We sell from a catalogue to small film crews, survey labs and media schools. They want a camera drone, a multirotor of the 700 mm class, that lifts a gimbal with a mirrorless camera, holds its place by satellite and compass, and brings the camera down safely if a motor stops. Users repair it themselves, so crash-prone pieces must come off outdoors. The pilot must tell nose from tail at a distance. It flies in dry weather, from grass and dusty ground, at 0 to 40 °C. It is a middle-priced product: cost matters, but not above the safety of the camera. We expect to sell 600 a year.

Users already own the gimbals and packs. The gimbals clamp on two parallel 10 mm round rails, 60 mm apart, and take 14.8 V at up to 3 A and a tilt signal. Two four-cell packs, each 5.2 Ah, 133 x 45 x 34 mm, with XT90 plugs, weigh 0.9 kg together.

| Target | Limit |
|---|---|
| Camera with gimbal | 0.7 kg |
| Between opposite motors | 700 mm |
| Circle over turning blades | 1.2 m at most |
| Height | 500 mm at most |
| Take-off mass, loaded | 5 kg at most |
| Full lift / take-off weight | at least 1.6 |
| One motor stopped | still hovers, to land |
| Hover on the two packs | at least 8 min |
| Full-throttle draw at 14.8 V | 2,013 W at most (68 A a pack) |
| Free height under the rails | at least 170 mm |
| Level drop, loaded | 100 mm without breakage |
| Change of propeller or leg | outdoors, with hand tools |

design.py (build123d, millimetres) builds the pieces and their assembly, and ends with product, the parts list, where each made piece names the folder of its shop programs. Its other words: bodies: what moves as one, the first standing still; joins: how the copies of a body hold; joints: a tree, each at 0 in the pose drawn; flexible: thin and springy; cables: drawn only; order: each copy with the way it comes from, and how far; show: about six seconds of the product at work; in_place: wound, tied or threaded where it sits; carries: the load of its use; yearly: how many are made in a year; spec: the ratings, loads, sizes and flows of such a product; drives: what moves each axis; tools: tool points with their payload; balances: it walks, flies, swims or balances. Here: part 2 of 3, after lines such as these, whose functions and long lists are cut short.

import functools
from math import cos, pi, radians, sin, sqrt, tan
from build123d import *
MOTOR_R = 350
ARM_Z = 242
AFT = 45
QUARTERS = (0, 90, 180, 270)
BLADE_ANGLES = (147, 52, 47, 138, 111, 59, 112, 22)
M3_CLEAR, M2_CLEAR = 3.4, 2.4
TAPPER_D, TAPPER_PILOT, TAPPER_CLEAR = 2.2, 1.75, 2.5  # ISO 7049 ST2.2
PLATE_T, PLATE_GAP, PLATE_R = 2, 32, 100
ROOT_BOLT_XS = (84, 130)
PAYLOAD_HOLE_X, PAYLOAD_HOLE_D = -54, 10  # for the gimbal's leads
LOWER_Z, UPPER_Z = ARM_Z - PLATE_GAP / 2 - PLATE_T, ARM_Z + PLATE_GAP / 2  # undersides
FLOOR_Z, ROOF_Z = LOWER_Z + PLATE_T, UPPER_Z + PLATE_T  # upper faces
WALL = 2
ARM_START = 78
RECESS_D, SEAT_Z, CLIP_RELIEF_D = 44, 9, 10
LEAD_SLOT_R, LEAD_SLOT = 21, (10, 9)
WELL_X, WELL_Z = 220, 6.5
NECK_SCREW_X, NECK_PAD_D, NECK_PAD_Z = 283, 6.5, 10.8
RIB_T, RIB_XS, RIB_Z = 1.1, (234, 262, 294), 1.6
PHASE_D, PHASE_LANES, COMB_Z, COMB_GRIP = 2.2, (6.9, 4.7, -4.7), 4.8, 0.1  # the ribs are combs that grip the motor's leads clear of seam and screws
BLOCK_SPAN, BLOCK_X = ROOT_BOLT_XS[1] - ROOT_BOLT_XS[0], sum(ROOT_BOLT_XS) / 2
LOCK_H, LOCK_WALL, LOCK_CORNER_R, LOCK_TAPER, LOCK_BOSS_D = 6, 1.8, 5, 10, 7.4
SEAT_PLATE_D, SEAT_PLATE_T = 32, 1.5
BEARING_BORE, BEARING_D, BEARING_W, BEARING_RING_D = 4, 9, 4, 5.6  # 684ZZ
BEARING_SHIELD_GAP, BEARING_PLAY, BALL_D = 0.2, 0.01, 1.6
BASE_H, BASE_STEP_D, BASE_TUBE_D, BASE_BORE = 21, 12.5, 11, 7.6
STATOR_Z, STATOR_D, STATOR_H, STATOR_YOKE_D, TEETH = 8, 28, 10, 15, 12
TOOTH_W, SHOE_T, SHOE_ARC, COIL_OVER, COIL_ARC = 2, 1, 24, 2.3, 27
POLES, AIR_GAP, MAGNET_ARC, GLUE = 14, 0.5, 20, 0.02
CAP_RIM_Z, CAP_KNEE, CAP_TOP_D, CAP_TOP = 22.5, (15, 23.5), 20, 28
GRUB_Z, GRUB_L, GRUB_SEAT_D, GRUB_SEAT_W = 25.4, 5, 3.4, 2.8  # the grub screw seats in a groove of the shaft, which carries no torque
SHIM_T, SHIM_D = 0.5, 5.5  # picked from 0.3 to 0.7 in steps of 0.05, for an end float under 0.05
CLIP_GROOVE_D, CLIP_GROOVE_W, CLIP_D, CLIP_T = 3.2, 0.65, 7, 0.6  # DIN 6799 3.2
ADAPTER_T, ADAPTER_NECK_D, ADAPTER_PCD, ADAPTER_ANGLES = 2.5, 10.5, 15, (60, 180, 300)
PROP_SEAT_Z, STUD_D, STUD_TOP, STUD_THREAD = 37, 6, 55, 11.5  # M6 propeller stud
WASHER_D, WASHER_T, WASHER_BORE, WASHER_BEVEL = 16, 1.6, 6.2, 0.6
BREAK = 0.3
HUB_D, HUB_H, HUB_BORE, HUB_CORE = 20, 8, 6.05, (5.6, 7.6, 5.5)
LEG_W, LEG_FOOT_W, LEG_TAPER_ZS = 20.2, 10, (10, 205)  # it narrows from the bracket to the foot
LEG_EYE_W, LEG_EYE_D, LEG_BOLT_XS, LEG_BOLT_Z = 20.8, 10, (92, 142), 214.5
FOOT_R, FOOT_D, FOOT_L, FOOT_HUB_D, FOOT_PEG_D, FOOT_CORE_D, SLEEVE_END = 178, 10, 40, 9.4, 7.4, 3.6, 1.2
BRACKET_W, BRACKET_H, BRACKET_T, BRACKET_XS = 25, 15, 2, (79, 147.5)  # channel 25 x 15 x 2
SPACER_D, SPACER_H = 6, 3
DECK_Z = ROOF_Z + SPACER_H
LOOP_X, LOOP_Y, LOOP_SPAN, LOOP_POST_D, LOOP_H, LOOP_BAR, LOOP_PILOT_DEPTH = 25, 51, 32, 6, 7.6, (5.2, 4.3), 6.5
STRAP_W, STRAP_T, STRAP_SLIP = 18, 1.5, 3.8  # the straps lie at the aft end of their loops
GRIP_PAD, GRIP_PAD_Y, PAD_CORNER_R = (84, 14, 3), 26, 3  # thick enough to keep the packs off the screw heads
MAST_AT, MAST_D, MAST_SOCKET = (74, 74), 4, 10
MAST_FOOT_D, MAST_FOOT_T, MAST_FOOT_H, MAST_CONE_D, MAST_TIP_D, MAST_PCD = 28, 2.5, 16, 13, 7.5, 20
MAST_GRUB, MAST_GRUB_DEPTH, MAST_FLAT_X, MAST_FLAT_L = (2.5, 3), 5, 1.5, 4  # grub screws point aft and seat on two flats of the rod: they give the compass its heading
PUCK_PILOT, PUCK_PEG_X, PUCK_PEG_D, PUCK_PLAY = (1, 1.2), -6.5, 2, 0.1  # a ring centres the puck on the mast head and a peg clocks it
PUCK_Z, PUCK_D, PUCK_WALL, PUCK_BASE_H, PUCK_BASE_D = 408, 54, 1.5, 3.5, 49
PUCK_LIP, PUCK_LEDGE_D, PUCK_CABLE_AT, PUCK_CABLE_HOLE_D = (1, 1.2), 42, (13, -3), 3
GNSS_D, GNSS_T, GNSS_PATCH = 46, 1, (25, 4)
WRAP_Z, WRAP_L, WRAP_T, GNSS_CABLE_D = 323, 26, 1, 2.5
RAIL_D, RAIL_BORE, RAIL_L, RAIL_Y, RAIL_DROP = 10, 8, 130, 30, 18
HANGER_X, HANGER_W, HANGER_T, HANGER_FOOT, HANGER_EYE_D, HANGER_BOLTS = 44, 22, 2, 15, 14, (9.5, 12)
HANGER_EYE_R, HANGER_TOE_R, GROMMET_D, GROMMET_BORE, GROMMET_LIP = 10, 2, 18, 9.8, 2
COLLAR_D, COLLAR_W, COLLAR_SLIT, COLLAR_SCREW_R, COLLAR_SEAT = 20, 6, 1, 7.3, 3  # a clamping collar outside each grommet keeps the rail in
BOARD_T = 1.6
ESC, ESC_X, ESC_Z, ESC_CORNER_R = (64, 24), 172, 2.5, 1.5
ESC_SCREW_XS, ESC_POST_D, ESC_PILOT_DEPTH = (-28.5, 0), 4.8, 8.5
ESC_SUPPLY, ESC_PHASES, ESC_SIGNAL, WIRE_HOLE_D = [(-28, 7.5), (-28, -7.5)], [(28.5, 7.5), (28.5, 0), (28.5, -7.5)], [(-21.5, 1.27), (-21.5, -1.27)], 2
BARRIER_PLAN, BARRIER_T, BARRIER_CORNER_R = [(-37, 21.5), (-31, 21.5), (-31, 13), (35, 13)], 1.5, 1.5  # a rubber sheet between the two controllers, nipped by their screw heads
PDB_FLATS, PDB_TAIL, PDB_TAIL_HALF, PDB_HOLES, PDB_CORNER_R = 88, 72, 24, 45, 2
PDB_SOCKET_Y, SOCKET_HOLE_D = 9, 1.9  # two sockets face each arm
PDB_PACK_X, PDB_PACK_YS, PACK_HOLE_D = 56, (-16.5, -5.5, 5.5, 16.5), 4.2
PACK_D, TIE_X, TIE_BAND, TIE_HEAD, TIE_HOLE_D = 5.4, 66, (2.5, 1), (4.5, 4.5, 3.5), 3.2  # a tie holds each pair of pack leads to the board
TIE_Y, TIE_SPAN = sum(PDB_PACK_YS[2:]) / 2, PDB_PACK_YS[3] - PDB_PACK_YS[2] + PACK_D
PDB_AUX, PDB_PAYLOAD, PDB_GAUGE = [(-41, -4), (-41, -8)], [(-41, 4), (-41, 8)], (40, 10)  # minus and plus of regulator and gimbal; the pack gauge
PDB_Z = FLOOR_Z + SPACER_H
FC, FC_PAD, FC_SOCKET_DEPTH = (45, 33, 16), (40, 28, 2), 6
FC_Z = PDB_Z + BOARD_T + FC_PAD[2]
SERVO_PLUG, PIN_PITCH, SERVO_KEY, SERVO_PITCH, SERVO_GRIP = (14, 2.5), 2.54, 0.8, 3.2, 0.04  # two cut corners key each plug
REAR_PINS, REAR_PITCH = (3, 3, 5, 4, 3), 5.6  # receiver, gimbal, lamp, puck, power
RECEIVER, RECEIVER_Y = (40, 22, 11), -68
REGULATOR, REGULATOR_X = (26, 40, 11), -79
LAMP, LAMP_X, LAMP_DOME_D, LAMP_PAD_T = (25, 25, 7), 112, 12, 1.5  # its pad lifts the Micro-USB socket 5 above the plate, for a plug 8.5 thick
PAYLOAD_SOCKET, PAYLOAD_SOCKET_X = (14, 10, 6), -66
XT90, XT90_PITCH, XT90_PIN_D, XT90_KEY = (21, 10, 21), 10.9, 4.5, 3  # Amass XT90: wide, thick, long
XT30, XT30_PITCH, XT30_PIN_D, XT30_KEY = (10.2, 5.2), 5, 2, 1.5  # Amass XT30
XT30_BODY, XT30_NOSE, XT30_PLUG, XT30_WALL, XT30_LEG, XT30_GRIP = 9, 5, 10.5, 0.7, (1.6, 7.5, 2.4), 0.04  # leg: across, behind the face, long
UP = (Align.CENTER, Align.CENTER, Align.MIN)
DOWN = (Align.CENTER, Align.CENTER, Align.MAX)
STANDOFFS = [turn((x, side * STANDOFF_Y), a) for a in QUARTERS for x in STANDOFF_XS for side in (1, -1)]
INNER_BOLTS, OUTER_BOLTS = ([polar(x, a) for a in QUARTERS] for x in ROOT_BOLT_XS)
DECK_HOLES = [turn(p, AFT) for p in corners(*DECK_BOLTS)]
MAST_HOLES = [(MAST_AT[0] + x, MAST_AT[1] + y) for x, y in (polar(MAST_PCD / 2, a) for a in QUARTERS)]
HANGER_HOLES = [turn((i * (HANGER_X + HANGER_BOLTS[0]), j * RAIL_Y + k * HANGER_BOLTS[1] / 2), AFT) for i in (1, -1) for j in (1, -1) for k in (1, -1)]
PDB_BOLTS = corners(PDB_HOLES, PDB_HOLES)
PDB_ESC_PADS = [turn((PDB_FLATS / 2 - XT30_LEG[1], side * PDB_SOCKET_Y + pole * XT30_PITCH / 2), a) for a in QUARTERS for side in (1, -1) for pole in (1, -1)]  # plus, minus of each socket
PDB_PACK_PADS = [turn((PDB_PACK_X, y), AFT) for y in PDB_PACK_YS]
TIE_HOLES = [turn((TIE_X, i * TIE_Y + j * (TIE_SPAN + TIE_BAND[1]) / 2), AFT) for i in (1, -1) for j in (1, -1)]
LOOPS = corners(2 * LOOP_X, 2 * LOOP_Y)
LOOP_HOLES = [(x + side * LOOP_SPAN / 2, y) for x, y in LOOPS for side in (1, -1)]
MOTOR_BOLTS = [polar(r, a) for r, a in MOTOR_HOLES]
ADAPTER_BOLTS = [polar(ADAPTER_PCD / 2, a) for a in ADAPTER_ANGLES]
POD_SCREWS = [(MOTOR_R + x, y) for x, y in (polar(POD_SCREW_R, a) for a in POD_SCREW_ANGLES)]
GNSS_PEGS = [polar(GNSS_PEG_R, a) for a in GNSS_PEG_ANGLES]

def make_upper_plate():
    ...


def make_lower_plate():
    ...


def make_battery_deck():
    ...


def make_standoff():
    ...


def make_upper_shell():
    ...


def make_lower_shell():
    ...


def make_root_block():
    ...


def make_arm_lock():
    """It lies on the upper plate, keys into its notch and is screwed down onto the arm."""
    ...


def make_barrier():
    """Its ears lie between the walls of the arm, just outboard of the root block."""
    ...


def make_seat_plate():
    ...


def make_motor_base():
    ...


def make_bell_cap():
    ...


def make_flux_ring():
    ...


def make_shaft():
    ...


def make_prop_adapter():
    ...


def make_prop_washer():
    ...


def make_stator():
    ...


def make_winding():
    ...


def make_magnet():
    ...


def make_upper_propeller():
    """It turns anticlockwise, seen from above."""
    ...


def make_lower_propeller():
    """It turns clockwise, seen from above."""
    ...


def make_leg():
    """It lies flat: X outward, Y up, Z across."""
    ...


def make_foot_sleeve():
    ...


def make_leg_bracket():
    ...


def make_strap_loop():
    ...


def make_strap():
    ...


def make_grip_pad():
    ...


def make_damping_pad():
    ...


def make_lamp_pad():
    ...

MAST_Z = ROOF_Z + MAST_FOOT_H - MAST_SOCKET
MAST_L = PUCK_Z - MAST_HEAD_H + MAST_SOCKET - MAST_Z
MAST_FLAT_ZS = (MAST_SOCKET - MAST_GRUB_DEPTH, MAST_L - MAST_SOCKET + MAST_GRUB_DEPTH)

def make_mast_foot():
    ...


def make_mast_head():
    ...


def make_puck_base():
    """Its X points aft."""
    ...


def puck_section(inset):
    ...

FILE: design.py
def make_puck_cover():
    with BuildPart() as cover:
        revolve(puck_section(0), Axis.Z)
        revolve(puck_section(PUCK_WALL), Axis.Z, mode=Mode.SUBTRACT)
    return cover.part


def make_rail_hanger():
    """An angle: its foot lies under the plate along +X, its web hangs down with the grommet's eye."""
    t = HANGER_T
    with BuildPart() as hanger:
        with BuildSketch(Plane.XZ) as side:
            Polygon((-t / 2, 0), (-t / 2, -RAIL_DROP - HANGER_W / 2), (t / 2, -RAIL_DROP - HANGER_W / 2), (t / 2, -t), (HANGER_FOOT, -t), (HANGER_FOOT, 0), align=None)
            fillet(side.vertices().sort_by_distance((-t / 2, 0))[0], 2 * t)
            fillet(side.vertices().sort_by_distance((t / 2, -t))[0], t)
        extrude(amount=HANGER_W / 2, both=True)
        fillet(hanger.edges().filter_by(Axis.X).group_by(Axis.Z)[0], HANGER_EYE_R)
        fillet(hanger.edges().filter_by(Axis.Z).group_by(Axis.X)[-1], HANGER_TOE_R)
        with Locations([(HANGER_BOLTS[0], s * HANGER_BOLTS[1] / 2) for s in (1, -1)]):
            Hole(M3_CLEAR / 2)
        with Locations(Plane.YZ), Locations((0, -RAIL_DROP)):
            Cylinder(HANGER_EYE_D / 2, 2 * t, mode=Mode.SUBTRACT)
    return hanger.part


# ---------------------------------------------------------------- boards

def make_speed_controller():
    with BuildPart() as board:
        with BuildSketch():
            RectangleRounded(*ESC, ESC_CORNER_R)
        extrude(amount=BOARD_T)
        with Locations([(x, 0) for x in ESC_SCREW_XS]):
            Hole(M2_CLEAR / 2)
        with Locations(ESC_SUPPLY + ESC_PHASES):
            Hole(WIRE_HOLE_D / 2)
    return board.part


def pdb_outline():
    with BuildSketch() as plan:
        RegularPolygon(PDB_FLATS / 2, 8, major_radius=False, rotation=22.5)
        with Locations(Rot(0, 0, AFT)):
            Rectangle(PDB_TAIL, 2 * PDB_TAIL_HALF, align=(Align.MIN, Align.CENTER))
        fillet(plan.vertices(), PDB_CORNER_R)
    return plan.sketch


def make_distribution_board():
    with BuildPart() as board:
        extrude(pdb_outline(), BOARD_T)
        with Locations(PDB_BOLTS):
            Hole(M3_CLEAR / 2)
        with Locations(PDB_ESC_PADS):
            Hole(SOCKET_HOLE_D / 2)
        with Locations(PDB_PACK_PADS):
            Hole(PACK_HOLE_D / 2)
        with Locations(TIE_HOLES):
            Hole(TIE_HOLE_D / 2)
    return board.part


# ---------------------------------------------------------------- bought parts

def ring(outer, inner, height):
    with BuildPart() as part:
        Cylinder(outer / 2, height, align=UP)
        if inner:
            Hole(inner / 2)
    return part.part


def make_outer_ring():
    """The bearing's outer ring with its shields and row of balls."""
    with BuildPart() as outer:
        Cylinder(BEARING_D / 2, BEARING_W, align=UP)
        chamfer(outer.edges().filter_by(GeomType.CIRCLE), BREAK)
        Hole(BEARING_RING_D / 2 + BEARING_SHIELD_GAP)
        with Locations((0, 0, BEARING_W / 2)):
            Cylinder(BEARING_RING_D / 2 + 2 * BEARING_SHIELD_GAP, BALL_D)
        Hole(BEARING_RING_D / 2 + BEARING_PLAY)
    return outer.part


def screw(d, length, head_d, head_h, dome, key):
    """A socket screw; dome is the radius of its head's upper edge."""
    with BuildPart() as part:
        Cylinder(head_d / 2, head_h, align=UP)
        fillet(part.edges().group_by(Axis.Z)[-1], dome)
        Cylinder(d / 2, length, align=DOWN)
        with BuildSketch(Plane.XY.offset(head_h)):
            RegularPolygon(key / 2, 6, major_radius=False)
        extrude(amount=-0.6 * head_h, mode=Mode.SUBTRACT)
    return part.part


def button_screw(length):
    return screw(3, length, 5.7, 1.65, 1.4, 2)


def tapping_screw(length):
    return screw(TAPPER_D, length, 4.2, 1.8, 0.8, 1.5)


def nut(d, flats, height, collar=0):
    """A hexagon nut; a locknut's nylon collar reaches up to collar."""
    with BuildPart() as part:
        with BuildSketch():
            RegularPolygon(flats / 2, 6, major_radius=False)
        extrude(amount=height)
        Cone(flats / 2 + 1.7 * height, flats / 2, height, align=UP, mode=Mode.INTERSECT)
        if collar:
            Cylinder(0.47 * flats, collar, align=UP)
        Hole(d / 2)
    return part.part


def grub_screw(d, length):
    with BuildPart() as grub:
        Cylinder(d / 2, length, align=DOWN)
        chamfer(grub.edges().group_by(Axis.Z)[0], 0.12 * d)
        with BuildSketch():
            RegularPolygon(d / 4, 6, major_radius=False)
        extrude(amount=-0.4 * length, mode=Mode.SUBTRACT)
    return grub.part


def make_mast_rod():
    with BuildPart() as rod:
        Cylinder(MAST_D / 2, MAST_L, align=UP)
        chamfer(rod.edges().filter_by(GeomType.CIRCLE), BREAK)
        with Locations([(MAST_FLAT_X, 0, z) for z in MAST_FLAT_ZS]):
            Box(MAST_D, MAST_D, MAST_FLAT_L, align=(Align.MIN, Align.CENTER, Align.CENTER), mode=Mode.SUBTRACT)
    return rod.part


def make_rail_collar():
    """Its bore lies along X; the screw comes from below and crosses the slit."""
    with BuildPart() as collar:
        with BuildSketch(Plane.YZ):
            Circle(COLLAR_D / 2)
            Circle(RAIL_D / 2, mode=Mode.SUBTRACT)
            Rectangle(COLLAR_D, COLLAR_SLIT, align=(Align.MIN, Align.CENTER), mode=Mode.SUBTRACT)
        extrude(amount=COLLAR_W / 2, both=True)
        with Locations((0, COLLAR_SCREW_R, 0)):
            Cylinder(2 / 2, COLLAR_D / 2, align=UP, mode=Mode.SUBTRACT)
            Cylinder(M2_CLEAR / 2, COLLAR_D / 2, align=DOWN, mode=Mode.SUBTRACT)
        with Locations((0, COLLAR_SCREW_R, -COLLAR_SEAT)):
            Cylinder(4.2 / 2, COLLAR_D / 2, align=DOWN, mode=Mode.SUBTRACT)
    return collar.part


def make_clip():
    with BuildPart() as clip:
        Cylinder(CLIP_D / 2, CLIP_T, align=UP)
        Hole(CLIP_GROOVE_D / 2)
        Box(CLIP_D, 0.85 * CLIP_GROOVE_D, CLIP_T, align=(Align.MIN, Align.CENTER, Align.MIN), mode=Mode.SUBTRACT)
    return clip.part


def make_grommet():
    with BuildPart() as grommet:
        Cylinder(GROMMET_D / 2, HANGER_T + 2 * GROMMET_LIP)
        fillet(grommet.edges().filter_by(GeomType.CIRCLE), 1)
        Cylinder(GROMMET_D / 2, HANGER_T, mode=Mode.SUBTRACT)
        Cylinder(HANGER_EYE_D / 2, HANGER_T)
        Hole(GROMMET_BORE / 2)
    return grommet.part


def case(length, width, height):
    with BuildPart() as unit:
        with BuildSketch():
            RectangleRounded(length, width, 3)
        extrude(amount=height)
        fillet(unit.edges().group_by(Axis.Z)[-1], 1)
    return unit.part


MOTOR_SOCKETS = [(k - 3.5) * SERVO_PITCH for k in range(8)]  # in the flight controller's front end
REAR_SOCKETS = [(k - 2) * REAR_PITCH for k in range(len(REAR_PINS))]
FC_SOCKETS = [(180, y, 3) for y in MOTOR_SOCKETS] + [(0, y, pins) for y, pins in zip(REAR_SOCKETS, REAR_PINS)]  # end, place across it, pins


def servo_section(pins, less=0):
    with BuildSketch(Plane.YZ) as section:
        Rectangle(SERVO_PLUG[1] - less, pins * PIN_PITCH - less)
        chamfer(section.vertices().group_by(Axis.X)[0], SERVO_KEY)
    return section.sketch


def make_flight_controller():
    with BuildPart() as unit:
        add(case(*FC))
        for end, y, pins in FC_SOCKETS:
            extrude(Rot(0, 0, end) * Pos(FC[0] / 2, y, FC[2] / 2) * servo_section(pins, SERVO_GRIP), -FC_SOCKET_DEPTH, mode=Mode.SUBTRACT)
    return unit.part


def servo_plug(pins):
    with BuildPart() as plug:
        extrude(servo_section(pins), SERVO_PLUG[0])
    return plug.part


def make_payload_socket():
    """Its mouth faces +X."""
    with BuildPart() as socket:
        Box(*PAYLOAD_SOCKET, align=(Align.MIN, Align.CENTER, Align.MAX))
        extrude(Pos(PAYLOAD_SOCKET[0], 0, -PAYLOAD_SOCKET[2] / 2) * Rot(90, 0, 0) * servo_section(3), -PAYLOAD_SOCKET[0] / 2, mode=Mode.SUBTRACT)
    return socket.part


def make_status_lamp():
    with BuildPart() as unit:
        add(case(*LAMP))
        with Locations((LAMP[0] / 2, 0, LAMP[2] / 2)):
            Box(10, 7.5, 2.5, mode=Mode.SUBTRACT)  # Micro-USB socket
        with Locations((0, 0, LAMP[2] - 3)):
            Sphere(LAMP_DOME_D / 2, arc_size1=0, align=UP)
    return unit.part


def make_gnss_module():
    with BuildPart() as module:
        Cylinder(GNSS_D / 2, GNSS_T, align=UP)
        with BuildSketch(Plane.XY.offset(GNSS_T)):
            RectangleRounded(GNSS_PATCH[0], GNSS_PATCH[0], 3)
        extrude(amount=GNSS_PATCH[1])
        with Locations(GNSS_PEGS):
            Hole((PUCK_PEG_D + PUCK_PLAY) / 2)
    return module.part


WRAP_OFFSET = (MAST_D + GNSS_CABLE_D) / 2 + 0.6


def make_cable_wrap():
    with BuildPart() as wrap:
        with BuildSketch():
            with Locations((-WRAP_OFFSET / 2, 0)):
                SlotCenterToCenter(WRAP_OFFSET, MAST_D + 2 * WRAP_T)
            Circle(MAST_D / 2, mode=Mode.SUBTRACT)
            with Locations((-WRAP_OFFSET, 0)):
                Circle(GNSS_CABLE_D / 2, mode=Mode.SUBTRACT)
        extrude(amount=WRAP_L)
    return wrap.part


def make_cable_tie():
    """Round two leads and the board; z = 0 is the board's underside."""
    (wide, thick), high = TIE_BAND, BOARD_T + PACK_D
    with BuildPart() as tie:
        with BuildSketch(Plane.YZ):
            with Locations((0, high / 2)):
                RectangleRounded(TIE_SPAN + 2 * thick, high + 2 * thick, 0.4 + thick)
                RectangleRounded(TIE_SPAN, high, 0.4, mode=Mode.SUBTRACT)
        extrude(amount=wide / 2, both=True)
        with Locations((0, 0, high)):
            Box(*TIE_HEAD, align=UP)
    return tie.part


def xt_section(wide, thick, key, inset=0):
    """The XT standard: plus lies at the square side, +Y, and minus at the side with the two cut corners, -Y."""
    with BuildSketch(Plane.YZ) as section:
        Rectangle(wide - 2 * inset, thick - 2 * inset)
        chamfer(section.vertices().group_by(Axis.X)[0], key - 0.6 * inset)
    return section.sketch


def make_controller_socket():
    """XT30PW: it lies on the board with its nose along +X; x = 0 is the face that the plug stops on."""
    leg_d, leg_x, leg_l = XT30_LEG
    with BuildPart() as socket:
        Box(XT30_BODY, *XT30, align=(Align.MAX, Align.CENTER, Align.CENTER))
        extrude(xt_section(*XT30, XT30_KEY, XT30_WALL), XT30_NOSE)
        with BuildSketch(Plane.YZ), GridLocations(XT30_PITCH, 0, 2, 1):
            Circle((XT30_PIN_D - XT30_GRIP) / 2)
        extrude(amount=XT30_NOSE, mode=Mode.SUBTRACT)
        with Locations((-leg_x, 0, -XT30[1] / 2)), GridLocations(0, XT30_PITCH, 1, 2):
            Cylinder(leg_d / 2, leg_l, align=DOWN)
    return socket.part


def xt_plug(wide, thick, long, key, wall, deep, pitch, pin_d):
    """Its mouth lies at x = 0 and its leads leave along +X."""
    with BuildPart() as plug:
        extrude(xt_section(wide, thick, key), long)
        extrude(xt_section(wide, thick, key, wall), deep, mode=Mode.SUBTRACT)
        with BuildSketch(Plane.YZ.offset(deep)), GridLocations(pitch, 0, 2, 1):
            Circle(pin_d / 2)
        extrude(amount=1 - deep)
    return plug.part


def make_controller_plug():
    return xt_plug(*XT30, XT30_PLUG, XT30_KEY, XT30_WALL - 0.05, XT30_NOSE + 0.5, XT30_PITCH, XT30_PIN_D)


def make_battery_plug():
    return xt_plug(*XT90, XT90_KEY, 1, XT90[2] / 2, XT90_PITCH, XT90_PIN_D)


# ---------------------------------------------------------------- places

FLIP = Rot(180, 0, 0)
HULL = Rot(0, 0, AFT)
SPOKES = [Rot(0, 0, a) for a in QUARTERS]
ARMS = [spoke * Pos(0, 0, ARM_Z) for spoke in SPOKES]
SHELLS = [arm * side for arm in ARMS for side in (Location(), FLIP)]  # upper, lower of each arm
MOTORS = [shell * Pos(MOTOR_R, 0, SEAT_Z) for shell in SHELLS]
ROTORS = [motor * Rot(0, 0, (angle - QUARTERS[k // 2]) * (-1) ** k) for k, (motor, angle) in enumerate(zip(MOTORS, BLADE_ANGLES))]
HUBS = [rotor * Pos(0, 0, PROP_SEAT_Z + HUB_H / 2) for rotor in ROTORS]
ESCS = [shell * Pos(ESC_X, 0, ESC_Z) for shell in SHELLS]
LEGS = [spoke * Rot(90, 0, 0) for spoke in SPOKES]
HANGERS = [HULL * Pos(i * HANGER_X, j * RAIL_Y, LOWER_Z) * Rot(0, 0, 90 - 90 * i) for i in (1, -1) for j in (1, -1)]
COLLARS = [place * Pos(HANGER_T / 2 + GROMMET_LIP + COLLAR_W / 2, 0, -RAIL_DROP) for place in HANGERS]
FC_PLUGS = [(HULL * Rot(0, 0, end) * Pos(FC[0] / 2 - FC_SOCKET_DEPTH, y, FC_Z + FC[2] / 2), pins) for end, y, pins in FC_SOCKETS]
PACK_PLUGS = [Pos(163, 44, 251) * Rot(0, -8, 180) * Rot(22, 0, 0), Pos(29, 122, 293) * Rot(0, 0, 4) * Rot(-25, 56, 0)]
OUTLETS = [spoke * Pos(PDB_FLATS / 2, side * PDB_SOCKET_Y, PDB_Z + BOARD_T + XT30[1] / 2) for spoke in SPOKES for side in (1, -1)]  # of the upper and the lower controller
PAYLOAD_OUTLET = HULL * Pos(PAYLOAD_SOCKET_X, 0, LOWER_Z) * Rot(0, 0, 180)
MAST = Pos(*MAST_AT, MAST_Z) * HULL
PUCK = Pos(*MAST_AT, PUCK_Z) * HULL

if __name__ == "__main__":
    upper_shell, lower_shell = make_upper_shell(), make_lower_shell()
    standoff, root_block, arm_lock, seat_plate = make_standoff(), make_root_block(), make_arm_lock(), make_seat_plate()
    motor_base, bell_cap, flux_ring, shaft, adapter, washer = make_motor_base(), make_bell_cap(), make_flux_ring(), make_shaft(), make_prop_adapter(), make_prop_washer()
    stator, winding, magnet, grub, clip = make_stator(), make_winding(), make_magnet(), grub_screw(3, GRUB_L), make_clip()
    outer_ring, inner_ring, shim = make_outer_ring(), ring(BEARING_RING_D, BEARING_BORE, BEARING_W), ring(SHIM_D, BEARING_BORE + 0.05, SHIM_T)
    leg, sleeve, bracket, loop, strap, grip_pad = make_leg(), make_foot_sleeve(), make_leg_bracket(), make_strap_loop(), make_strap(), make_grip_pad()
    hanger, grommet, rail, spacer = make_rail_hanger(), make_grommet(), ring(RAIL_D, RAIL_BORE, RAIL_L), ring(SPACER_D, 3.2, SPACER_H)
    esc, barrier, signal_plug, collar, mast_grub = make_speed_controller(), make_barrier(), servo_plug(3), make_rail_collar(), grub_screw(*MAST_GRUB)
    battery_plug, controller_socket, controller_plug = make_battery_plug(), make_controller_socket(), make_controller_plug()
    m3x8, m3x10, m3x12, m3x16 = (button_screw(length) for length in (8, 10, 12, 16))
    m2x6, m2x8, m3x30 = screw(2, 6, 3.8, 2, 0.2, 1.5), screw(2, 8, 3.8, 2, 0.2, 1.5), screw(3, 30, 5.5, 3, 0.3, 2.5)
    loop_screw, controller_screw, beam_screw, pod_screw = (tapping_screw(length) for length in (8, 9.5, 13, 16))
    m3_nut, m6_nut = nut(3, 5.5, 2.4, 4), nut(6, 10, 5.2, 7)
    bearing_zs = (0, BASE_H - BEARING_W)
    assembly = Compound(children=[
        Pos(0, 0, LOWER_Z) * make_lower_plate(),  # Lower plate-1
        Pos(0, 0, UPPER_Z) * make_upper_plate(),  # Upper plate-1
        *[Pos(*p, ARM_Z) * standoff for p in STANDOFFS],  # Standoff
        *[Pos(*p, LOWER_Z) * FLIP * m3x8 for p in STANDOFFS],  # Lower plate screw
        *[Pos(*p, ROOF_Z) * m3x8 for p in STANDOFFS],  # Upper plate screw
        *[shell * upper_shell for shell in SHELLS[0:4:2]],  # Yellow upper shell
        *[shell * lower_shell for shell in SHELLS[1:4:2]],  # Yellow lower shell
        *[shell * upper_shell for shell in SHELLS[4::2]],  # Black upper shell
        *[shell * lower_shell for shell in SHELLS[5::2]],  # Black lower shell
        *[shell * Pos(*p, SEAT_Z) * pod_screw for shell in SHELLS[1::2] for p in POD_SCREWS],  # Pod screw
        *[shell * Pos(WELL_X, 0, WELL_Z) * beam_screw for shell in SHELLS[1::2]],  # Beam screw
        *[shell * Pos(NECK_SCREW_X, 0, NECK_PAD_Z) * pod_screw for shell in SHELLS[1::2]],  # Neck screw
        *[arm * Pos(BLOCK_X, 0, 0) * root_block for arm in ARMS],  # Root block
        *[Pos(*p, ROOF_Z) * m3x10 for p in INNER_BOLTS],  # Root screw
        *[spoke * Pos(ROOT_BOLT_XS[1], 0, ROOF_Z) * arm_lock for spoke in SPOKES],  # Arm lock
        *[Pos(*p, ROOF_Z + LOCK_H) * m3x16 for p in OUTER_BOLTS],  # Lock screw
        *[motor * Pos(0, 0, -WALL - SEAT_PLATE_T) * seat_plate for motor in MOTORS],  # Seat plate
        *[motor * Pos(*p, -WALL - SEAT_PLATE_T) * FLIP * m3x8 for motor in MOTORS for p in MOTOR_BOLTS],  # Motor screw
        *[motor * motor_base for motor in MOTORS],  # Motor base
        *[motor * stator for motor in MOTORS],  # Stator
        *[motor * winding for motor in MOTORS],  # Winding
        *[motor * Pos(0, 0, z) * outer_ring for motor in MOTORS for z in bearing_zs],  # Bearing outer ring
        *[rotor * Pos(0, 0, z) * inner_ring for rotor in ROTORS for z in bearing_zs],  # Bearing inner ring
        *[rotor * shaft for rotor in ROTORS],  # Shaft
        *[rotor * Pos(0, 0, -SHIM_T) * shim for rotor in ROTORS],  # Shim
        *[rotor * Pos(0, 0, -SHIM_T - CLIP_T) * clip for rotor in ROTORS],  # Shaft clip
        *[rotor * bell_cap for rotor in ROTORS],  # Bell cap
        *[rotor * flux_ring for rotor in ROTORS],  # Flux ring
        *[rotor * Rot(0, 0, 360 / POLES * k) * magnet for rotor in ROTORS for k in range(POLES)],  # Magnet
        *[rotor * Pos(GRUB_SEAT_D / 2 + GRUB_L, 0, GRUB_Z) * Rot(0, 90, 0) * grub for rotor in ROTORS],  # Grub screw
        *[rotor * adapter for rotor in ROTORS],  # Prop adapter
        *[rotor * Pos(*p, CAP_TOP + ADAPTER_T) * m2x6 for rotor in ROTORS for p in ADAPTER_BOLTS],  # Adapter screw
        *[hub * make_upper_propeller() for hub in HUBS[0::2]],  # Upper propeller
        *[hub * FLIP * make_lower_propeller() for hub in HUBS[1::2]],  # Lower propeller
        *[hub * Pos(0, 0, HUB_H / 2) * washer for hub in HUBS],  # Prop washer
        *[hub * Pos(0, 0, HUB_H / 2 + WASHER_T) * m6_nut for hub in HUBS],  # Prop nut
        *[place * esc for place in ESCS],  # Speed controller
        *[place * Pos(x, 0, 0) * FLIP * controller_screw for place in ESCS for x in ESC_SCREW_XS],  # Controller screw
        *[arm * Pos(ESC_X, 0, -BARRIER_T / 2) * barrier for arm in ARMS],  # Barrier
        *[spoke * Pos(0, 0, LOWER_Z) * bracket for spoke in SPOKES],  # Leg bracket
        *[spoke * Pos(x, 0, LOWER_Z - BRACKET_T) * FLIP * m3x12 for spoke in SPOKES for x in ROOT_BOLT_XS],  # Bracket screw
        *[place * leg for place in LEGS],  # Leg
        *[place * Pos(x, LEG_BOLT_Z, BRACKET_W / 2) * m3x30 for place in LEGS for x in LEG_BOLT_XS],  # Leg bolt
        *[place * Pos(x, LEG_BOLT_Z, -BRACKET_W / 2) * FLIP * m3_nut for place in LEGS for x in LEG_BOLT_XS],  # Leg nut
        *[place * Pos(FOOT_R, FOOT_D / 2, 0) * side * Pos(0, 0, LEG_FOOT_W / 2) * sleeve for place in LEGS for side in (Location(), FLIP)],  # Foot sleeve
        HULL * Pos(0, 0, DECK_Z) * make_battery_deck(),  # Battery deck-1
        *[Pos(*p, ROOF_Z) * spacer for p in DECK_HOLES],  # Deck spacer
        *[Pos(*p, DECK_Z + PLATE_T) * m3x12 for p in DECK_HOLES],  # Deck screw
        *[Pos(*p, UPPER_Z) * FLIP * m3_nut for p in DECK_HOLES],  # Deck nut
        *[HULL * Pos(*p, DECK_Z + PLATE_T) * loop for p in LOOPS],  # Strap loop
        *[HULL * Pos(*p, DECK_Z) * FLIP * loop_screw for p in LOOP_HOLES],  # Loop screw
        *[HULL * Pos(s * LOOP_X + STRAP_SLIP, 0, DECK_Z + PLATE_T) * strap for s in (1, -1)],  # Strap
        *[HULL * Pos(0, s * GRIP_PAD_Y, DECK_Z + PLATE_T) * grip_pad for s in (1, -1)],  # Grip pad
        Pos(*MAST_AT, ROOF_Z) * make_mast_foot(),  # Mast foot-1
        *[Pos(*p, ROOF_Z + MAST_FOOT_T) * m3x10 for p in MAST_HOLES],  # Mast screw
        *[Pos(*p, UPPER_Z) * FLIP * m3_nut for p in MAST_HOLES],  # Mast nut
        MAST * make_mast_rod(),  # Mast rod-1
        *[MAST * Pos(MAST_FLAT_X + MAST_GRUB[1], 0, z) * Rot(0, 90, 0) * mast_grub for z in MAST_FLAT_ZS],  # Mast grub screw
        Pos(*MAST_AT, WRAP_Z) * make_cable_wrap(),  # Cable wrap-1
        PUCK * FLIP * make_mast_head(),  # Mast head-1
        PUCK * make_puck_base(),  # Puck base-1
        PUCK * Pos(0, 0, PUCK_BASE_H) * make_gnss_module(),  # Satellite module-1
        PUCK * Pos(0, 0, PUCK_BASE_H) * make_puck_cover(),  # Puck cover-1
        *[place * hanger for place in HANGERS],  # Rail hanger
        *[Pos(*p, FLOOR_Z) * m3x10 for p in HANGER_HOLES],  # Hanger screw
        *[Pos(*p, LOWER_Z - HANGER_T) * FLIP * m3_nut for p in HANGER_HOLES],  # Hanger nut
        *[place * Pos(0, 0, -RAIL_DROP) * Rot(0, 90, 0) * grommet for place in HANGERS],  # Grommet
        *[HULL * Pos(-RAIL_L / 2, s * RAIL_Y, LOWER_Z - RAIL_DROP) * Rot(0, 90, 0) * rail for s in (1, -1)],  # Payload rail
        *[place * collar for place in COLLARS],  # Rail collar
        *[place * Pos(0, COLLAR_SCREW_R, -COLLAR_SEAT) * FLIP * m2x8 for place in COLLARS],  # Collar screw
        PAYLOAD_OUTLET * make_payload_socket(),  # Payload socket-1
        Pos(0, 0, PDB_Z) * make_distribution_board(),  # Distribution board-1
        *[HULL * Pos(TIE_X, s * TIE_Y, PDB_Z) * make_cable_tie() for s in (1, -1)],  # Cable tie
        *[Pos(*p, FLOOR_Z) * spacer for p in PDB_BOLTS],  # Board spacer
        *[Pos(*p, PDB_Z + BOARD_T) * m3x12 for p in PDB_BOLTS],  # Board screw
        *[Pos(*p, LOWER_Z) * FLIP * m3_nut for p in PDB_BOLTS],  # Board nut
        HULL * Pos(0, 0, PDB_Z + BOARD_T) * make_damping_pad(),  # Damping pad-1
        HULL * Pos(0, 0, FC_Z) * make_flight_controller(),  # Flight controller-1
        *[place * signal_plug for place, pins in FC_PLUGS if pins == 3],  # Signal plug
        *[place * servo_plug(pins) for place, pins in FC_PLUGS if pins == 4],  # Puck plug
        *[place * servo_plug(pins) for place, pins in FC_PLUGS if pins == 5],  # Lamp plug
        HULL * Pos(0, RECEIVER_Y, FLOOR_Z) * case(*RECEIVER),  # Receiver-1
        HULL * Pos(REGULATOR_X, 0, FLOOR_Z) * case(*REGULATOR),  # Regulator-1
        HULL * Pos(LAMP_X, 0, FLOOR_Z) * make_lamp_pad(),  # Lamp pad-1
        HULL * Pos(LAMP_X, 0, FLOOR_Z + LAMP_PAD_T + LAMP[2]) * FLIP * make_status_lamp(),  # Status lamp-1
        *[place * controller_socket for place in OUTLETS],  # Controller socket
        *[place * controller_plug for place in OUTLETS],  # Controller plug
        *[place * battery_plug for place in PACK_PLUGS],  # Battery plug
    ])

# ---------------------------------------------------------------- wiring
# Pack rail, 14.8 V, 55 A in hover, 131 A at most: two four-cell packs (not fitted) -> two XT90 plugs, 66 A each of their 90 -> 10 AWG pairs -> distribution board.
# The pack rail has no fuse, since a blown one would drop the craft.
# Each motor, 16 A at most: distribution board -> keyed XT30 -> 16 AWG pair -> its 30 A speed controller in the arm -> three 18 AWG phase leads -> winding.
# Each controller holds that limit by its shunt, stops a blocked rotor and reads its bridges' heat; its gate drivers have a 10 V rail of their own. It never cuts off for low voltage.
# 5 V rail, 3 A: distribution board -> 3 A fuse -> 20 AWG pair -> regulator -> flight controller, which feeds receiver, lamp and puck by their own leads.
# Pack gauge: a divider on the distribution board -> third pin of the flight controller's power plug. At 14.4 V it flashes the lamp and flies home; at 14.0 V it lands.
# Gimbal, 14.8 V 3 A: distribution board -> 3 A fuse -> 20 AWG pair -> keyed socket under the nose, whose third pin is the flight controller's tilt output.
# Signals: a pair from each of the flight controller's eight motor outputs to its speed controller, which senses the rotor by back voltage.
# The puck's sheath holds four cores (5 V, ground, CAN high, CAN low), the lamp's five (5 V, ground, USB D+, USB D-, lamp data).
# Stop: the radio disarms all eight outputs, and pulling the plugs cuts the pack rail. There are no brakes, encoders or fans.
SUPPLY_D, AUX_D, CORE_D, LAMP_CABLE_D, AERIAL_D = 2.8, 2, 1.2, 3, 1.2
RED, BLACK, ORANGE, GREY = "#b3202a silicone", "black silicone", "#b06020 plastic", "grey plastic"
WORLD, AHEAD, BACK, RISE, SINK = Location(), (1, 0, 0), (-1, 0, 0), (0, 0, 1), (0, 0, -1)
ESC_TOP, PDB_TOP, PLUG_X, PLUG_Z = ESC_Z + BOARD_T, PDB_Z + BOARD_T, FC[0] / 2 - FC_SOCKET_DEPTH + SERVO_PLUG[0], FC_Z + FC[2] / 2


def point(place, p):
    return [round(v, 2) for v in (place * Pos(*p)).position]


def way(place, d):
    return [round(v, 4) for v in ((place * Pos(*d)).position - place.position).normalized()]


def cable(d, finish, *stops):
    return {"d": d, "finish": finish, "through": [["frame", point(place, p), way(place, heading)] for place, p, heading in stops]}


def ribbon(finishes, *stops):
    """A servo lead: its cores lie one above the other."""
    def core(finish, lift):
        return cable(CORE_D, finish, *[(place, tuple(Vector(p) + Vector(heading).cross(Vector(RISE).cross(Vector(heading))).normalized() * lift), heading) for place, p, heading in stops])
    return [core(finish, (k - (len(finishes) - 1) / 2) * CORE_D) for k, finish in enumerate(finishes)]


def phase_leads(shell):
    slots, comb = (2.4, 0, -2.4), COMB_Z - PHASE_D / 2
    return [cable(PHASE_D, BLACK, (shell, (ESC_X + x, y, ESC_TOP + PHASE_D / 2), AHEAD), (shell, (WELL_X - 3, lane, 3), AHEAD), *[(shell, (rib, lane, comb), AHEAD) for rib in (RIB_XS[0], RIB_XS[-1])],
                  (shell, (MOTOR_R - 37, slot, 2.2), AHEAD), (shell, (MOTOR_R - LEAD_SLOT_R, slot, 7.6), (1, 0, 0.75)), (shell, (MOTOR_R - 11.5, slot, SEAT_Z + STATOR_Z - COIL_OVER - 0.6), (1, 0, 0.65)))
            for (x, y), lane, slot in zip(ESC_PHASES, PHASE_LANES, slots)]


def supply_leads(k):
    """From the plug at the distribution board, either side of the root block, to the controller."""
    shell, lower, leads = SHELLS[k], k % 2, []
    for (x, y), pole, colour in zip(ESC_SUPPLY, (1, -1), (RED, BLACK)):
        run = (9.5, 5.5 if lower and pole < 0 else 8.5)
        over = [(shell, (ARM_START - 8, 2, 4), (1, -1, -0.1))] if lower and pole < 0 else []
        leads.append(cable(SUPPLY_D, colour, (OUTLETS[k], (XT30_PLUG, pole * XT30_PITCH / 2, 0), AHEAD), *over, (shell, (ROOT_BOLT_XS[0] + 2, pole * run[0], run[1]), AHEAD),
                           (shell, (ROOT_BOLT_XS[1] - 6, pole * run[0], run[1]), AHEAD), (shell, (ESC_X + x, y, ESC_TOP + SUPPLY_D / 2), AHEAD)))
    return leads


def signal_leads(k, socket):
    """Signal and ground, side by side."""
    shell, leads = SHELLS[k], []
    for (pad_x, pad_y), colour, aside in zip(ESC_SIGNAL, (ORANGE, BLACK), (CORE_D / 2, -CORE_D / 2)):
        y = MOTOR_SOCKETS[socket] + aside * (-1) ** (k + k // 4)
        over = [(HULL, (-PLUG_X - 6, y, PLUG_Z + 6), RISE), (HULL, (-PLUG_X, y, PLUG_Z + 12), AHEAD), (HULL, (0, 1.4 * y, PLUG_Z + 12), (1, y / 25, 0))] if k < 4 else []
        leads.append(cable(CORE_D, colour, (HULL, (-PLUG_X, y, PLUG_Z), BACK), *over, (shell, (ARM_START - 4, 15 + aside, 3), AHEAD), (shell, (ROOT_BOLT_XS[1] - 12, 15 + aside, 11), AHEAD),
                           (shell, (ESC_X + ESC_SCREW_XS[0], 4.3 + aside, 10), (1, -0.1, 0)), (shell, (ESC_X + pad_x, pad_y, ESC_TOP), (0.2, -0.3, -1))))
    return leads


def pack_lead(k):
    """The board's pads are plus, plus, minus, minus; each plug takes one of either, so the inner leads cross. Red ends at the plug's square side, black at its cut corners."""
    plug, y, z, (pole, colour) = k % 2, PDB_PACK_YS[k], PDB_TOP + PACK_D / 2, ((1, RED), (-1, BLACK))[k // 2]
    cross = {1: [(HULL, (TIE_X + 22, 3, z + 9), (1, 0.9, 0.5))], 2: [(HULL, (TIE_X + 22, -4, z + 1), (1, -1, 0.2))]}.get(k, [])
    bend = [(WORLD, (108, 43 - pole * XT90_PITCH / 2, 245), AHEAD), (WORLD, (52 + 3 * pole, 108 + 4 * pole, 250), (0, 0.6, 1))][plug]
    return cable(PACK_D, colour, (HULL, (PDB_PACK_X, y, z), AHEAD), (HULL, (TIE_X + 2, y, z), AHEAD), *cross, bend, (PACK_PLUGS[plug], (XT90[2], pole * XT90_PITCH / 2, 0), BACK))


def avionics_leads():
    nose, tail = REGULATOR_X - REGULATOR[0] / 2, REGULATOR_X + REGULATOR[0] / 2
    socket = lambda k, lift=0: (HULL, (PLUG_X, REAR_SOCKETS[k], PLUG_Z + lift), BACK)
    mast, under = Pos(*MAST_AT, 0), LOWER_Z - PAYLOAD_SOCKET[2] / 2
    feeds = [cable(AUX_D, colour, (HULL, (x, y, PDB_TOP), RISE), (HULL, (x - 13, y - 1, PDB_TOP + 14), (-1, -0.2, 0)), (HULL, (nose - 5, y - 8, FLOOR_Z + 18), BACK),
                   (HULL, (nose - 12, y - 8, FLOOR_Z + 11), SINK), (HULL, (nose - 5, y - 8, FLOOR_Z + 4), AHEAD), (HULL, (nose, y - 8, FLOOR_Z + 4), AHEAD)) for (x, y), colour in zip(PDB_AUX, (BLACK, RED))]
    down = lambda y: [(HULL, (PAYLOAD_HOLE_X, y, FLOOR_Z + 3), (-0.15, 0, -1)), (HULL, (PAYLOAD_HOLE_X - 7, y, under), BACK), (HULL, (PAYLOAD_SOCKET_X, y, under), BACK)]
    gimbal = [cable(AUX_D, colour, (HULL, (x, y, PDB_TOP), RISE), (HULL, (x - 6.5, (y + pin) / 2, PDB_TOP + 7), (-1, -0.4, 0)), *down(pin)) for (x, y), pin, colour in zip(PDB_PAYLOAD, (0, PIN_PITCH), (BLACK, RED))]
    return feeds + gimbal + [
        cable(CORE_D, ORANGE, (HULL, (PLUG_X, REAR_SOCKETS[1], PLUG_Z), AHEAD), (HULL, (PLUG_X + 6, REAR_SOCKETS[1], PLUG_Z + 6), RISE), (HULL, (PLUG_X, REAR_SOCKETS[1], PLUG_Z + 14), BACK),
              (HULL, (-42, 0, PLUG_Z + 14), BACK), *down(-PIN_PITCH)),
        cable(CORE_D, ORANGE, (HULL, (*PDB_GAUGE, PDB_TOP), RISE), socket(4, -PIN_PITCH)),
        *ribbon((BLACK, RED), (HULL, (tail, 12, FLOOR_Z + 7), AHEAD), (HULL, (-40, 14, PLUG_Z - 1), (1, 0.3, 0.1)), (HULL, (-20, 19, PLUG_Z + 3), AHEAD), (HULL, (PLUG_X + 3, 21, PLUG_Z + 3), AHEAD),
                (HULL, (PLUG_X + 10, 16, PLUG_Z + 2), (0, -1, 0)), socket(4, 1)),
        *ribbon((BLACK, RED, ORANGE), (HULL, (RECEIVER[0] / 2, RECEIVER_Y + 5, FLOOR_Z + 7), AHEAD), (HULL, (36, -45, PLUG_Z + 1), (0.3, 1, 0)), (HULL, (PLUG_X + 11, -20, PLUG_Z), (0, 1, 0)), socket(0)),
        cable(LAMP_CABLE_D, BLACK, (HULL, (LAMP_X - 6, 0, FLOOR_Z + LAMP_PAD_T + LAMP[2] - 0.5), (-0.6, 0, 1)), (HULL, (PDB_TAIL + 14, -3, PLUG_Z + 10), BACK), socket(2)),
        cable(GNSS_CABLE_D, BLACK, (PUCK, (*PUCK_CABLE_AT, PUCK_BASE_H), SINK), (PUCK, (*PUCK_CABLE_AT, -2), SINK), (mast, (-2, 7, PUCK_Z - 22), (-0.5, -0.1, -1)), (mast, (-6, 3, PUCK_Z - 38), (0, -0.2, -1)),
              (mast, (-WRAP_OFFSET, 0, WRAP_Z + WRAP_L + 2), SINK), (mast, (-WRAP_OFFSET, 0, WRAP_Z - 2), SINK), (WORLD, (57, 75, 285), (-1, 0, -0.8)), (WORLD, (36, 68, 277), (-1, -0.7, -0.3)),
              (HULL, (53, 8, ROOF_Z), (-0.15, -0.1, -1)), socket(3)),
        cable(AERIAL_D, GREY, (HULL, (-15, RECEIVER_Y - RECEIVER[1] / 2, FLOOR_Z + 8), (0, -1, 0.1)), (WORLD, (62, -108, FLOOR_Z + 10), (0.2, -1, -0.1))),
        cable(AERIAL_D, GREY, (HULL, (8, RECEIVER_Y - RECEIVER[1] / 2, FLOOR_Z + 8), (0.3, -1, 0.4)), (WORLD, (97, -82, FLOOR_Z + 11), (0.7, -1, -0.2)))]


# ---------------------------------------------------------------- product

def copies(name, count, block=0):
    """The names of the block-th set of so many copies."""
    return [f"{name}-{block * count + k + 1}" for k in range(count)]


def put(names, source=RISE, travel=30):
    return {"put": [names] if isinstance(names, str) else names, "from": list(source), "travel": travel}


def shell_name(k):
    return f"{('Yellow', 'Black')[k // 4]} {('upper', 'lower')[k % 2]} shell-{k // 2 % 2 + 1}"


def propeller_name(k):
    return f"{('Upper', 'Lower')[k % 2]} propeller-{k // 2 + 1}"


def rotor_copies(k):
    singles = ("Bell cap", "Flux ring", "Shaft", "Shim", "Shaft clip", "Grub screw", "Prop adapter", "Prop washer", "Prop nut")
    return [f"{name}-{k + 1}" for name in singles] + [propeller_name(k)] + copies("Magnet", POLES, k) + copies("Adapter screw", 3, k) + copies("Bearing inner ring", 2, k)


def motor_joins(k):
    n = k + 1
    return [[f"Stator-{n}", f"Motor base-{n}", "glue"], [f"Shaft-{n}", f"Bell cap-{n}", "press"], [f"Flux ring-{n}", f"Bell cap-{n}", "glue"], [f"Shaft clip-{n}", f"Shaft-{n}", "snap"],
            *[[name, f"Motor base-{n}", "press"] for name in copies("Bearing outer ring", 2, k)],  # a light press with retaining compound
            *[[name, f"Shaft-{n}", "press"] for name in copies("Bearing inner ring", 2, k)],  # an h6 journal: a push fit to a light press
            *[[name, f"Flux ring-{n}", "glue"] for name in copies("Magnet", POLES, k)]]


def half_arm_steps(k):
    """A bell, its motor, and the shell with that motor and its controller. The finished bell is balanced to G6.3 with putty in its recess."""
    n, out, inward, side = k + 1, way(SHELLS[k], RISE), way(SHELLS[k], SINK), way(ROTORS[k], AHEAD)
    bearings = [list(rings) for rings in zip(copies("Bearing outer ring", 2, k), copies("Bearing inner ring", 2, k))]
    return [{"group": f"bell {n}", "steps": [{"put": [f"Bell cap-{n}"]}, put(f"Shaft-{n}", inward, 15), put(f"Flux ring-{n}", inward, 25), put(copies("Magnet", POLES, k), inward, 25),
                                             put(f"Grub screw-{n}", side, 20), put(f"Prop adapter-{n}", out, 10), put(copies("Adapter screw", 3, k), out)]},
            {"group": f"motor {n}", "steps": [{"put": [f"Motor base-{n}"]}, put(bearings[1], out, 10), put([f"Stator-{n}", f"Winding-{n}"], out, 20),
                                              put(f"@bell {n}", out),  # a tube anvil reaches through the empty lower seat and backs the upper inner ring
                                              put(bearings[0], inward, 10),  # pressed on both rings at once, with the base's flange in a collet and the adapter on an anvil
                                              put(f"Shim-{n}", inward, 5), put(f"Shaft clip-{n}", way(ROTORS[k], BACK), 22)]},
            {"group": f"half arm {n}", "steps": [{"put": [shell_name(k)]}, put(f"@motor {n}", out, 15), put(f"Seat plate-{n}", inward, 15), put(copies("Motor screw", 4, k), inward, 20),
                                                 put(f"Speed controller-{n}", inward, 15), put(copies("Controller screw", 2, k), inward, 15)]}]


def arm_steps(k):
    """One gripper holds the arm on its pegs until the other has put the bracket on them and both screws are in."""
    n = k + 1
    return [*half_arm_steps(2 * k), *half_arm_steps(2 * k + 1),
            {"group": f"arm {n}", "steps": [{"put": [f"@half arm {2 * n}"]}, put([f"Root block-{n}", f"Barrier-{n}"]), put(f"@half arm {2 * n - 1}"),
                                            put(copies("Pod screw", 3, k) + [f"Beam screw-{n}", f"Neck screw-{n}"], SINK, 50)]},
            put(f"@arm {n}", RISE, 40), put(f"Leg bracket-{n}", SINK, 10), put(copies("Bracket screw", 2, k), SINK), put(copies("Controller plug", 2, k), way(SPOKES[k], AHEAD), 8)]


def leg_steps(k):
    across, back = way(LEGS[k], RISE), way(LEGS[k], SINK)
    one, other = copies("Foot sleeve", 2, k)
    return [put(f"Leg-{k + 1}", SINK), put(copies("Leg bolt", 2, k), across, 35), put(copies("Leg nut", 2, k), back, 10), put(one, across, 20), put(other, back, 20)]


def made(folder, material, finish):
    return {"folder": folder, "material": material, "finish": finish}


def bought(name, finish, grams, material=None):
    return {"bought": name, "finish": finish, "grams": grams, **({"material": material} if material else {})}


NYLON, ALLOY, LAMINATE = "PA6-GF30", "aluminium 6061-T6", "FR4"  # the plates are bare glass-epoxy under a black mask
ARM_YELLOW, ARM_BLACK, PLATE_BLACK, BLADE_GREY, ANODISED = "#e0a018 plastic", "#222426 plastic", "#2c2c2c plastic", "#7d817a plastic", "#18191b anodised"
ROTOR_NAMES = [f"{arm} {level} rotor" for arm in ("left rear", "right rear", "right front", "left front") for level in ("upper", "lower")]
MOTOR_PLUGS, REAR_PLUGS = copies("Signal plug", 8), copies("Signal plug", 11)[8:] + ["Puck plug-1", "Lamp plug-1"]
STATOR_UNIT = "wound outrunner motor stator 2810, 12 teeth, 550 rpm/V, 0.15 ohm, 14.8 V 250 W"
# A rotor hovers the loaded craft at 4,400 rpm and 0.11 N m. With 0.0174 N m/A, and 0.17 ohm with leads and bridge, full throttle at 14.8 V is 6,700 rpm, 0.25 N m, 15 A and 220 W.
# Fresh packs sag to 15.9 V and would give 7,100 rpm at 17 A; the controller's limit holds them to 6,900 rpm at 16 A.
FULL_RPM, RATED_TORQUE, PEAK_TORQUE, FULL_THRUST = 6500, 0.15, 0.25, 13

product = {
    "name": "Coaxial eight-rotor camera drone",
    "yearly": 600,
    "pieces": {
        "Lower plate": made("lower_plate", LAMINATE, PLATE_BLACK),
        "Upper plate": made("upper_plate", LAMINATE, PLATE_BLACK),
        "Battery deck": made("battery_deck", LAMINATE, PLATE_BLACK),
        "Standoff": made("standoff", ALLOY, ANODISED),
        "Yellow upper shell": made("upper_shell", NYLON, ARM_YELLOW),
        "Yellow lower shell": made("lower_shell", NYLON, ARM_YELLOW),
        "Black upper shell": made("upper_shell", NYLON, ARM_BLACK),
        "Black lower shell": made("lower_shell", NYLON, ARM_BLACK),
        "Root block": made("root_block", "aluminium 6063-T6", "aluminium"),
        "Arm lock": made("arm_lock", NYLON, "black plastic"),
        "Seat plate": made("seat_plate", "aluminium 5052-H32", "aluminium"),
        "Motor base": made("motor_base", ALLOY, "aluminium"),
        "Bell cap": made("bell_cap", ALLOY, "aluminium"),
        "Flux ring": made("flux_ring", "mild steel S235", "#1c1d20 paint"),
        "Shaft": made("shaft", "stainless steel 420", "stainless steel"),
        "Prop adapter": made("prop_adapter", "aluminium 7075-T6", "aluminium"),
        "Prop washer": made("prop_washer", ALLOY, "aluminium"),
        "Upper propeller": made("upper_propeller", NYLON, BLADE_GREY),
        "Lower propeller": made("lower_propeller", NYLON, BLADE_GREY),
        "Leg": made("leg", NYLON, ARM_BLACK),
        "Leg bracket": made("leg_bracket", "aluminium 6063-T6", ANODISED),
        "Foot sleeve": made("foot_sleeve", "rubber EPDM", "black rubber"),
        "Strap loop": made("strap_loop", NYLON, ARM_YELLOW),
        "Grip pad": made("grip_pad", "foam", "black foam"),
        "Damping pad": made("damping_pad", "foam", "grey foam"),
        "Lamp pad": made("lamp_pad", "foam", "grey foam"),
        "Barrier": made("barrier", "silicone", "grey silicone"),
        "Mast foot": made("mast_foot", ALLOY, ANODISED),
        "Mast head": made("mast_head", ALLOY, ANODISED),
        "Puck base": made("puck_base", "ASA", "#303234 plastic"),
        "Puck cover": made("puck_cover", "ASA", "#e8e6e0 plastic"),
        "Rail hanger": made("rail_hanger", "aluminium 5052-H32", ANODISED),
        "Speed controller": made("speed_controller", "FR4", "green"),
        "Distribution board": made("distribution_board", "FR4", "black"),
        "Stator": bought(STATOR_UNIT, "#4a5048 paint", 21, "steel"),
        "Winding": bought(STATOR_UNIT, "copper", 15, "copper"),
        "Magnet": bought("neodymium arc magnet N45SH 10.5 x 5.5 x 1.8 for a motor rotor", "nickel", 0.75),  # north and south face inward by turns
        "Bearing outer ring": {"bought": "BEARING 684"},
        "Bearing inner ring": {"bought": "BEARING 684"},
        "Shim": bought("shim washer 4 x 5.5 x 0.5, from a set of 0.3 to 0.7", "brass", 0.05, "brass"),
        "Shaft clip": {"bought": "DIN6799 3.2", "finish": "stainless steel"},
        "Grub screw": {"bought": "ISO4026 M3x5", "finish": "stainless steel"},
        "Adapter screw": {"bought": "ISO4762 M2x6", "finish": "stainless steel"},
        "Mast grub screw": {"bought": "ISO4026 M2.5x3", "finish": "stainless steel"},
        "Collar screw": {"bought": "ISO4762 M2x8", "finish": "stainless steel"},
        "Prop nut": {"bought": "ISO7040 M6", "finish": "stainless steel"},
        "Leg bolt": {"bought": "ISO4762 M3x30", "finish": "stainless steel"},
        "Lock screw": {"bought": "ISO7380 M3x16", "finish": "stainless steel"},
        **{name: {"bought": "TAPPING 2.2x16"} for name in ("Pod screw", "Neck screw")},
        "Beam screw": {"bought": "TAPPING 2.2x13"},
        "Controller screw": {"bought": "TAPPING 2.2x9.5"},
        "Loop screw": {"bought": "TAPPING 2.2x8"},
        **{name: {"bought": "ISO7380 M3x8", "finish": "stainless steel"} for name in ("Lower plate screw", "Upper plate screw", "Motor screw")},
        **{name: {"bought": "ISO7380 M3x10", "finish": "stainless steel"} for name in ("Root screw", "Mast screw", "Hanger screw")},
        **{name: {"bought": "ISO7380 M3x12", "finish": "stainless steel"} for name in ("Bracket screw", "Deck screw", "Board screw")},
        **{name: {"bought": "ISO10511 M3"} for name in ("Leg nut", "Deck nut", "Mast nut", "Hanger nut", "Board nut")},
        **{name: bought("nylon spacer 3.2 x 6 x 3", "black plastic", 0.07, "PA6") for name in ("Deck spacer", "Board spacer")},
        "Strap": bought("hook-and-loop battery strap 18 x 250", "#151513 fabric", 5, "fabric"),
        "Mast rod": bought("carbon fibre rod 4 mm, with a flat at each end", "black plastic", 2.7, "carbon fibre"),
        "Payload rail": bought("carbon fibre tube 10 x 8", "black plastic", 5.7, "carbon fibre"),
        "Grommet": bought("rubber grommet 9.8 x 14 x 2", "black rubber", 1, "rubber"),
        "Rail collar": {**bought("slit clamping collar 10 x 20 x 6", ANODISED, 3.4, "aluminium"),
                        "threads": [{"male": False, "d": 2, "pitch": 0.4, "from": [0, COLLAR_SCREW_R, COLLAR_SLIT / 2], "to": [0, COLLAR_SCREW_R, COLLAR_D / 3]}]},
        "Cable tie": {**bought("nylon cable tie 2.5 x 100", "black plastic", 0.2, "PA6"), "flexible": True},
        "Cable wrap": bought("heat-shrink sleeve 9 mm", "black rubber", 0.8, "rubber"),
        "Satellite module": bought("GNSS and compass sensor module with patch aerial, CAN, 5 V 0.3 W", "#1f5a34 plastic", 15),
        "Flight controller": bought("flight controller with gyroscopes, accelerometers and barometer, 9 outputs, pack voltage input, 5 V 1.5 W", "#b8b8b4 paint", 27),
        "Receiver": bought("radio receiver 2.4 GHz, 5 V 0.2 W", "black plastic", 11),
        "Regulator": bought("switching regulator module 14.8 V to 5 V 3 A", "#34383c plastic", 24),
        "Status lamp": bought("status lamp unit with USB port, 5 V 0.5 W", "black plastic", 10),
        "Signal plug": bought("keyed servo plug, 3 pins at 2.54 mm", "black plastic", 0.4),
        "Puck plug": bought("keyed signal plug, 4 pins at 2.54 mm", "black plastic", 0.5),
        "Lamp plug": bought("keyed signal plug, 5 pins at 2.54 mm", "black plastic", 0.6),
        "Payload socket": bought("keyed socket, 3 pins at 2.54 mm, 3 A", "black plastic", 0.8),
        "Controller socket": bought("XT30PW-F keyed board socket 30 A", "#d89418 plastic", 1.2),
        "Controller plug": bought("XT30U-M keyed plug 30 A", "#d89418 plastic", 0.8),
        "Battery plug": bought("XT90 battery plug 90 A", "#d89418 plastic", 7),
    },
    "bodies": {"frame": ["Lower plate-1"], **{name: rotor_copies(k) for k, name in enumerate(ROTOR_NAMES)}},
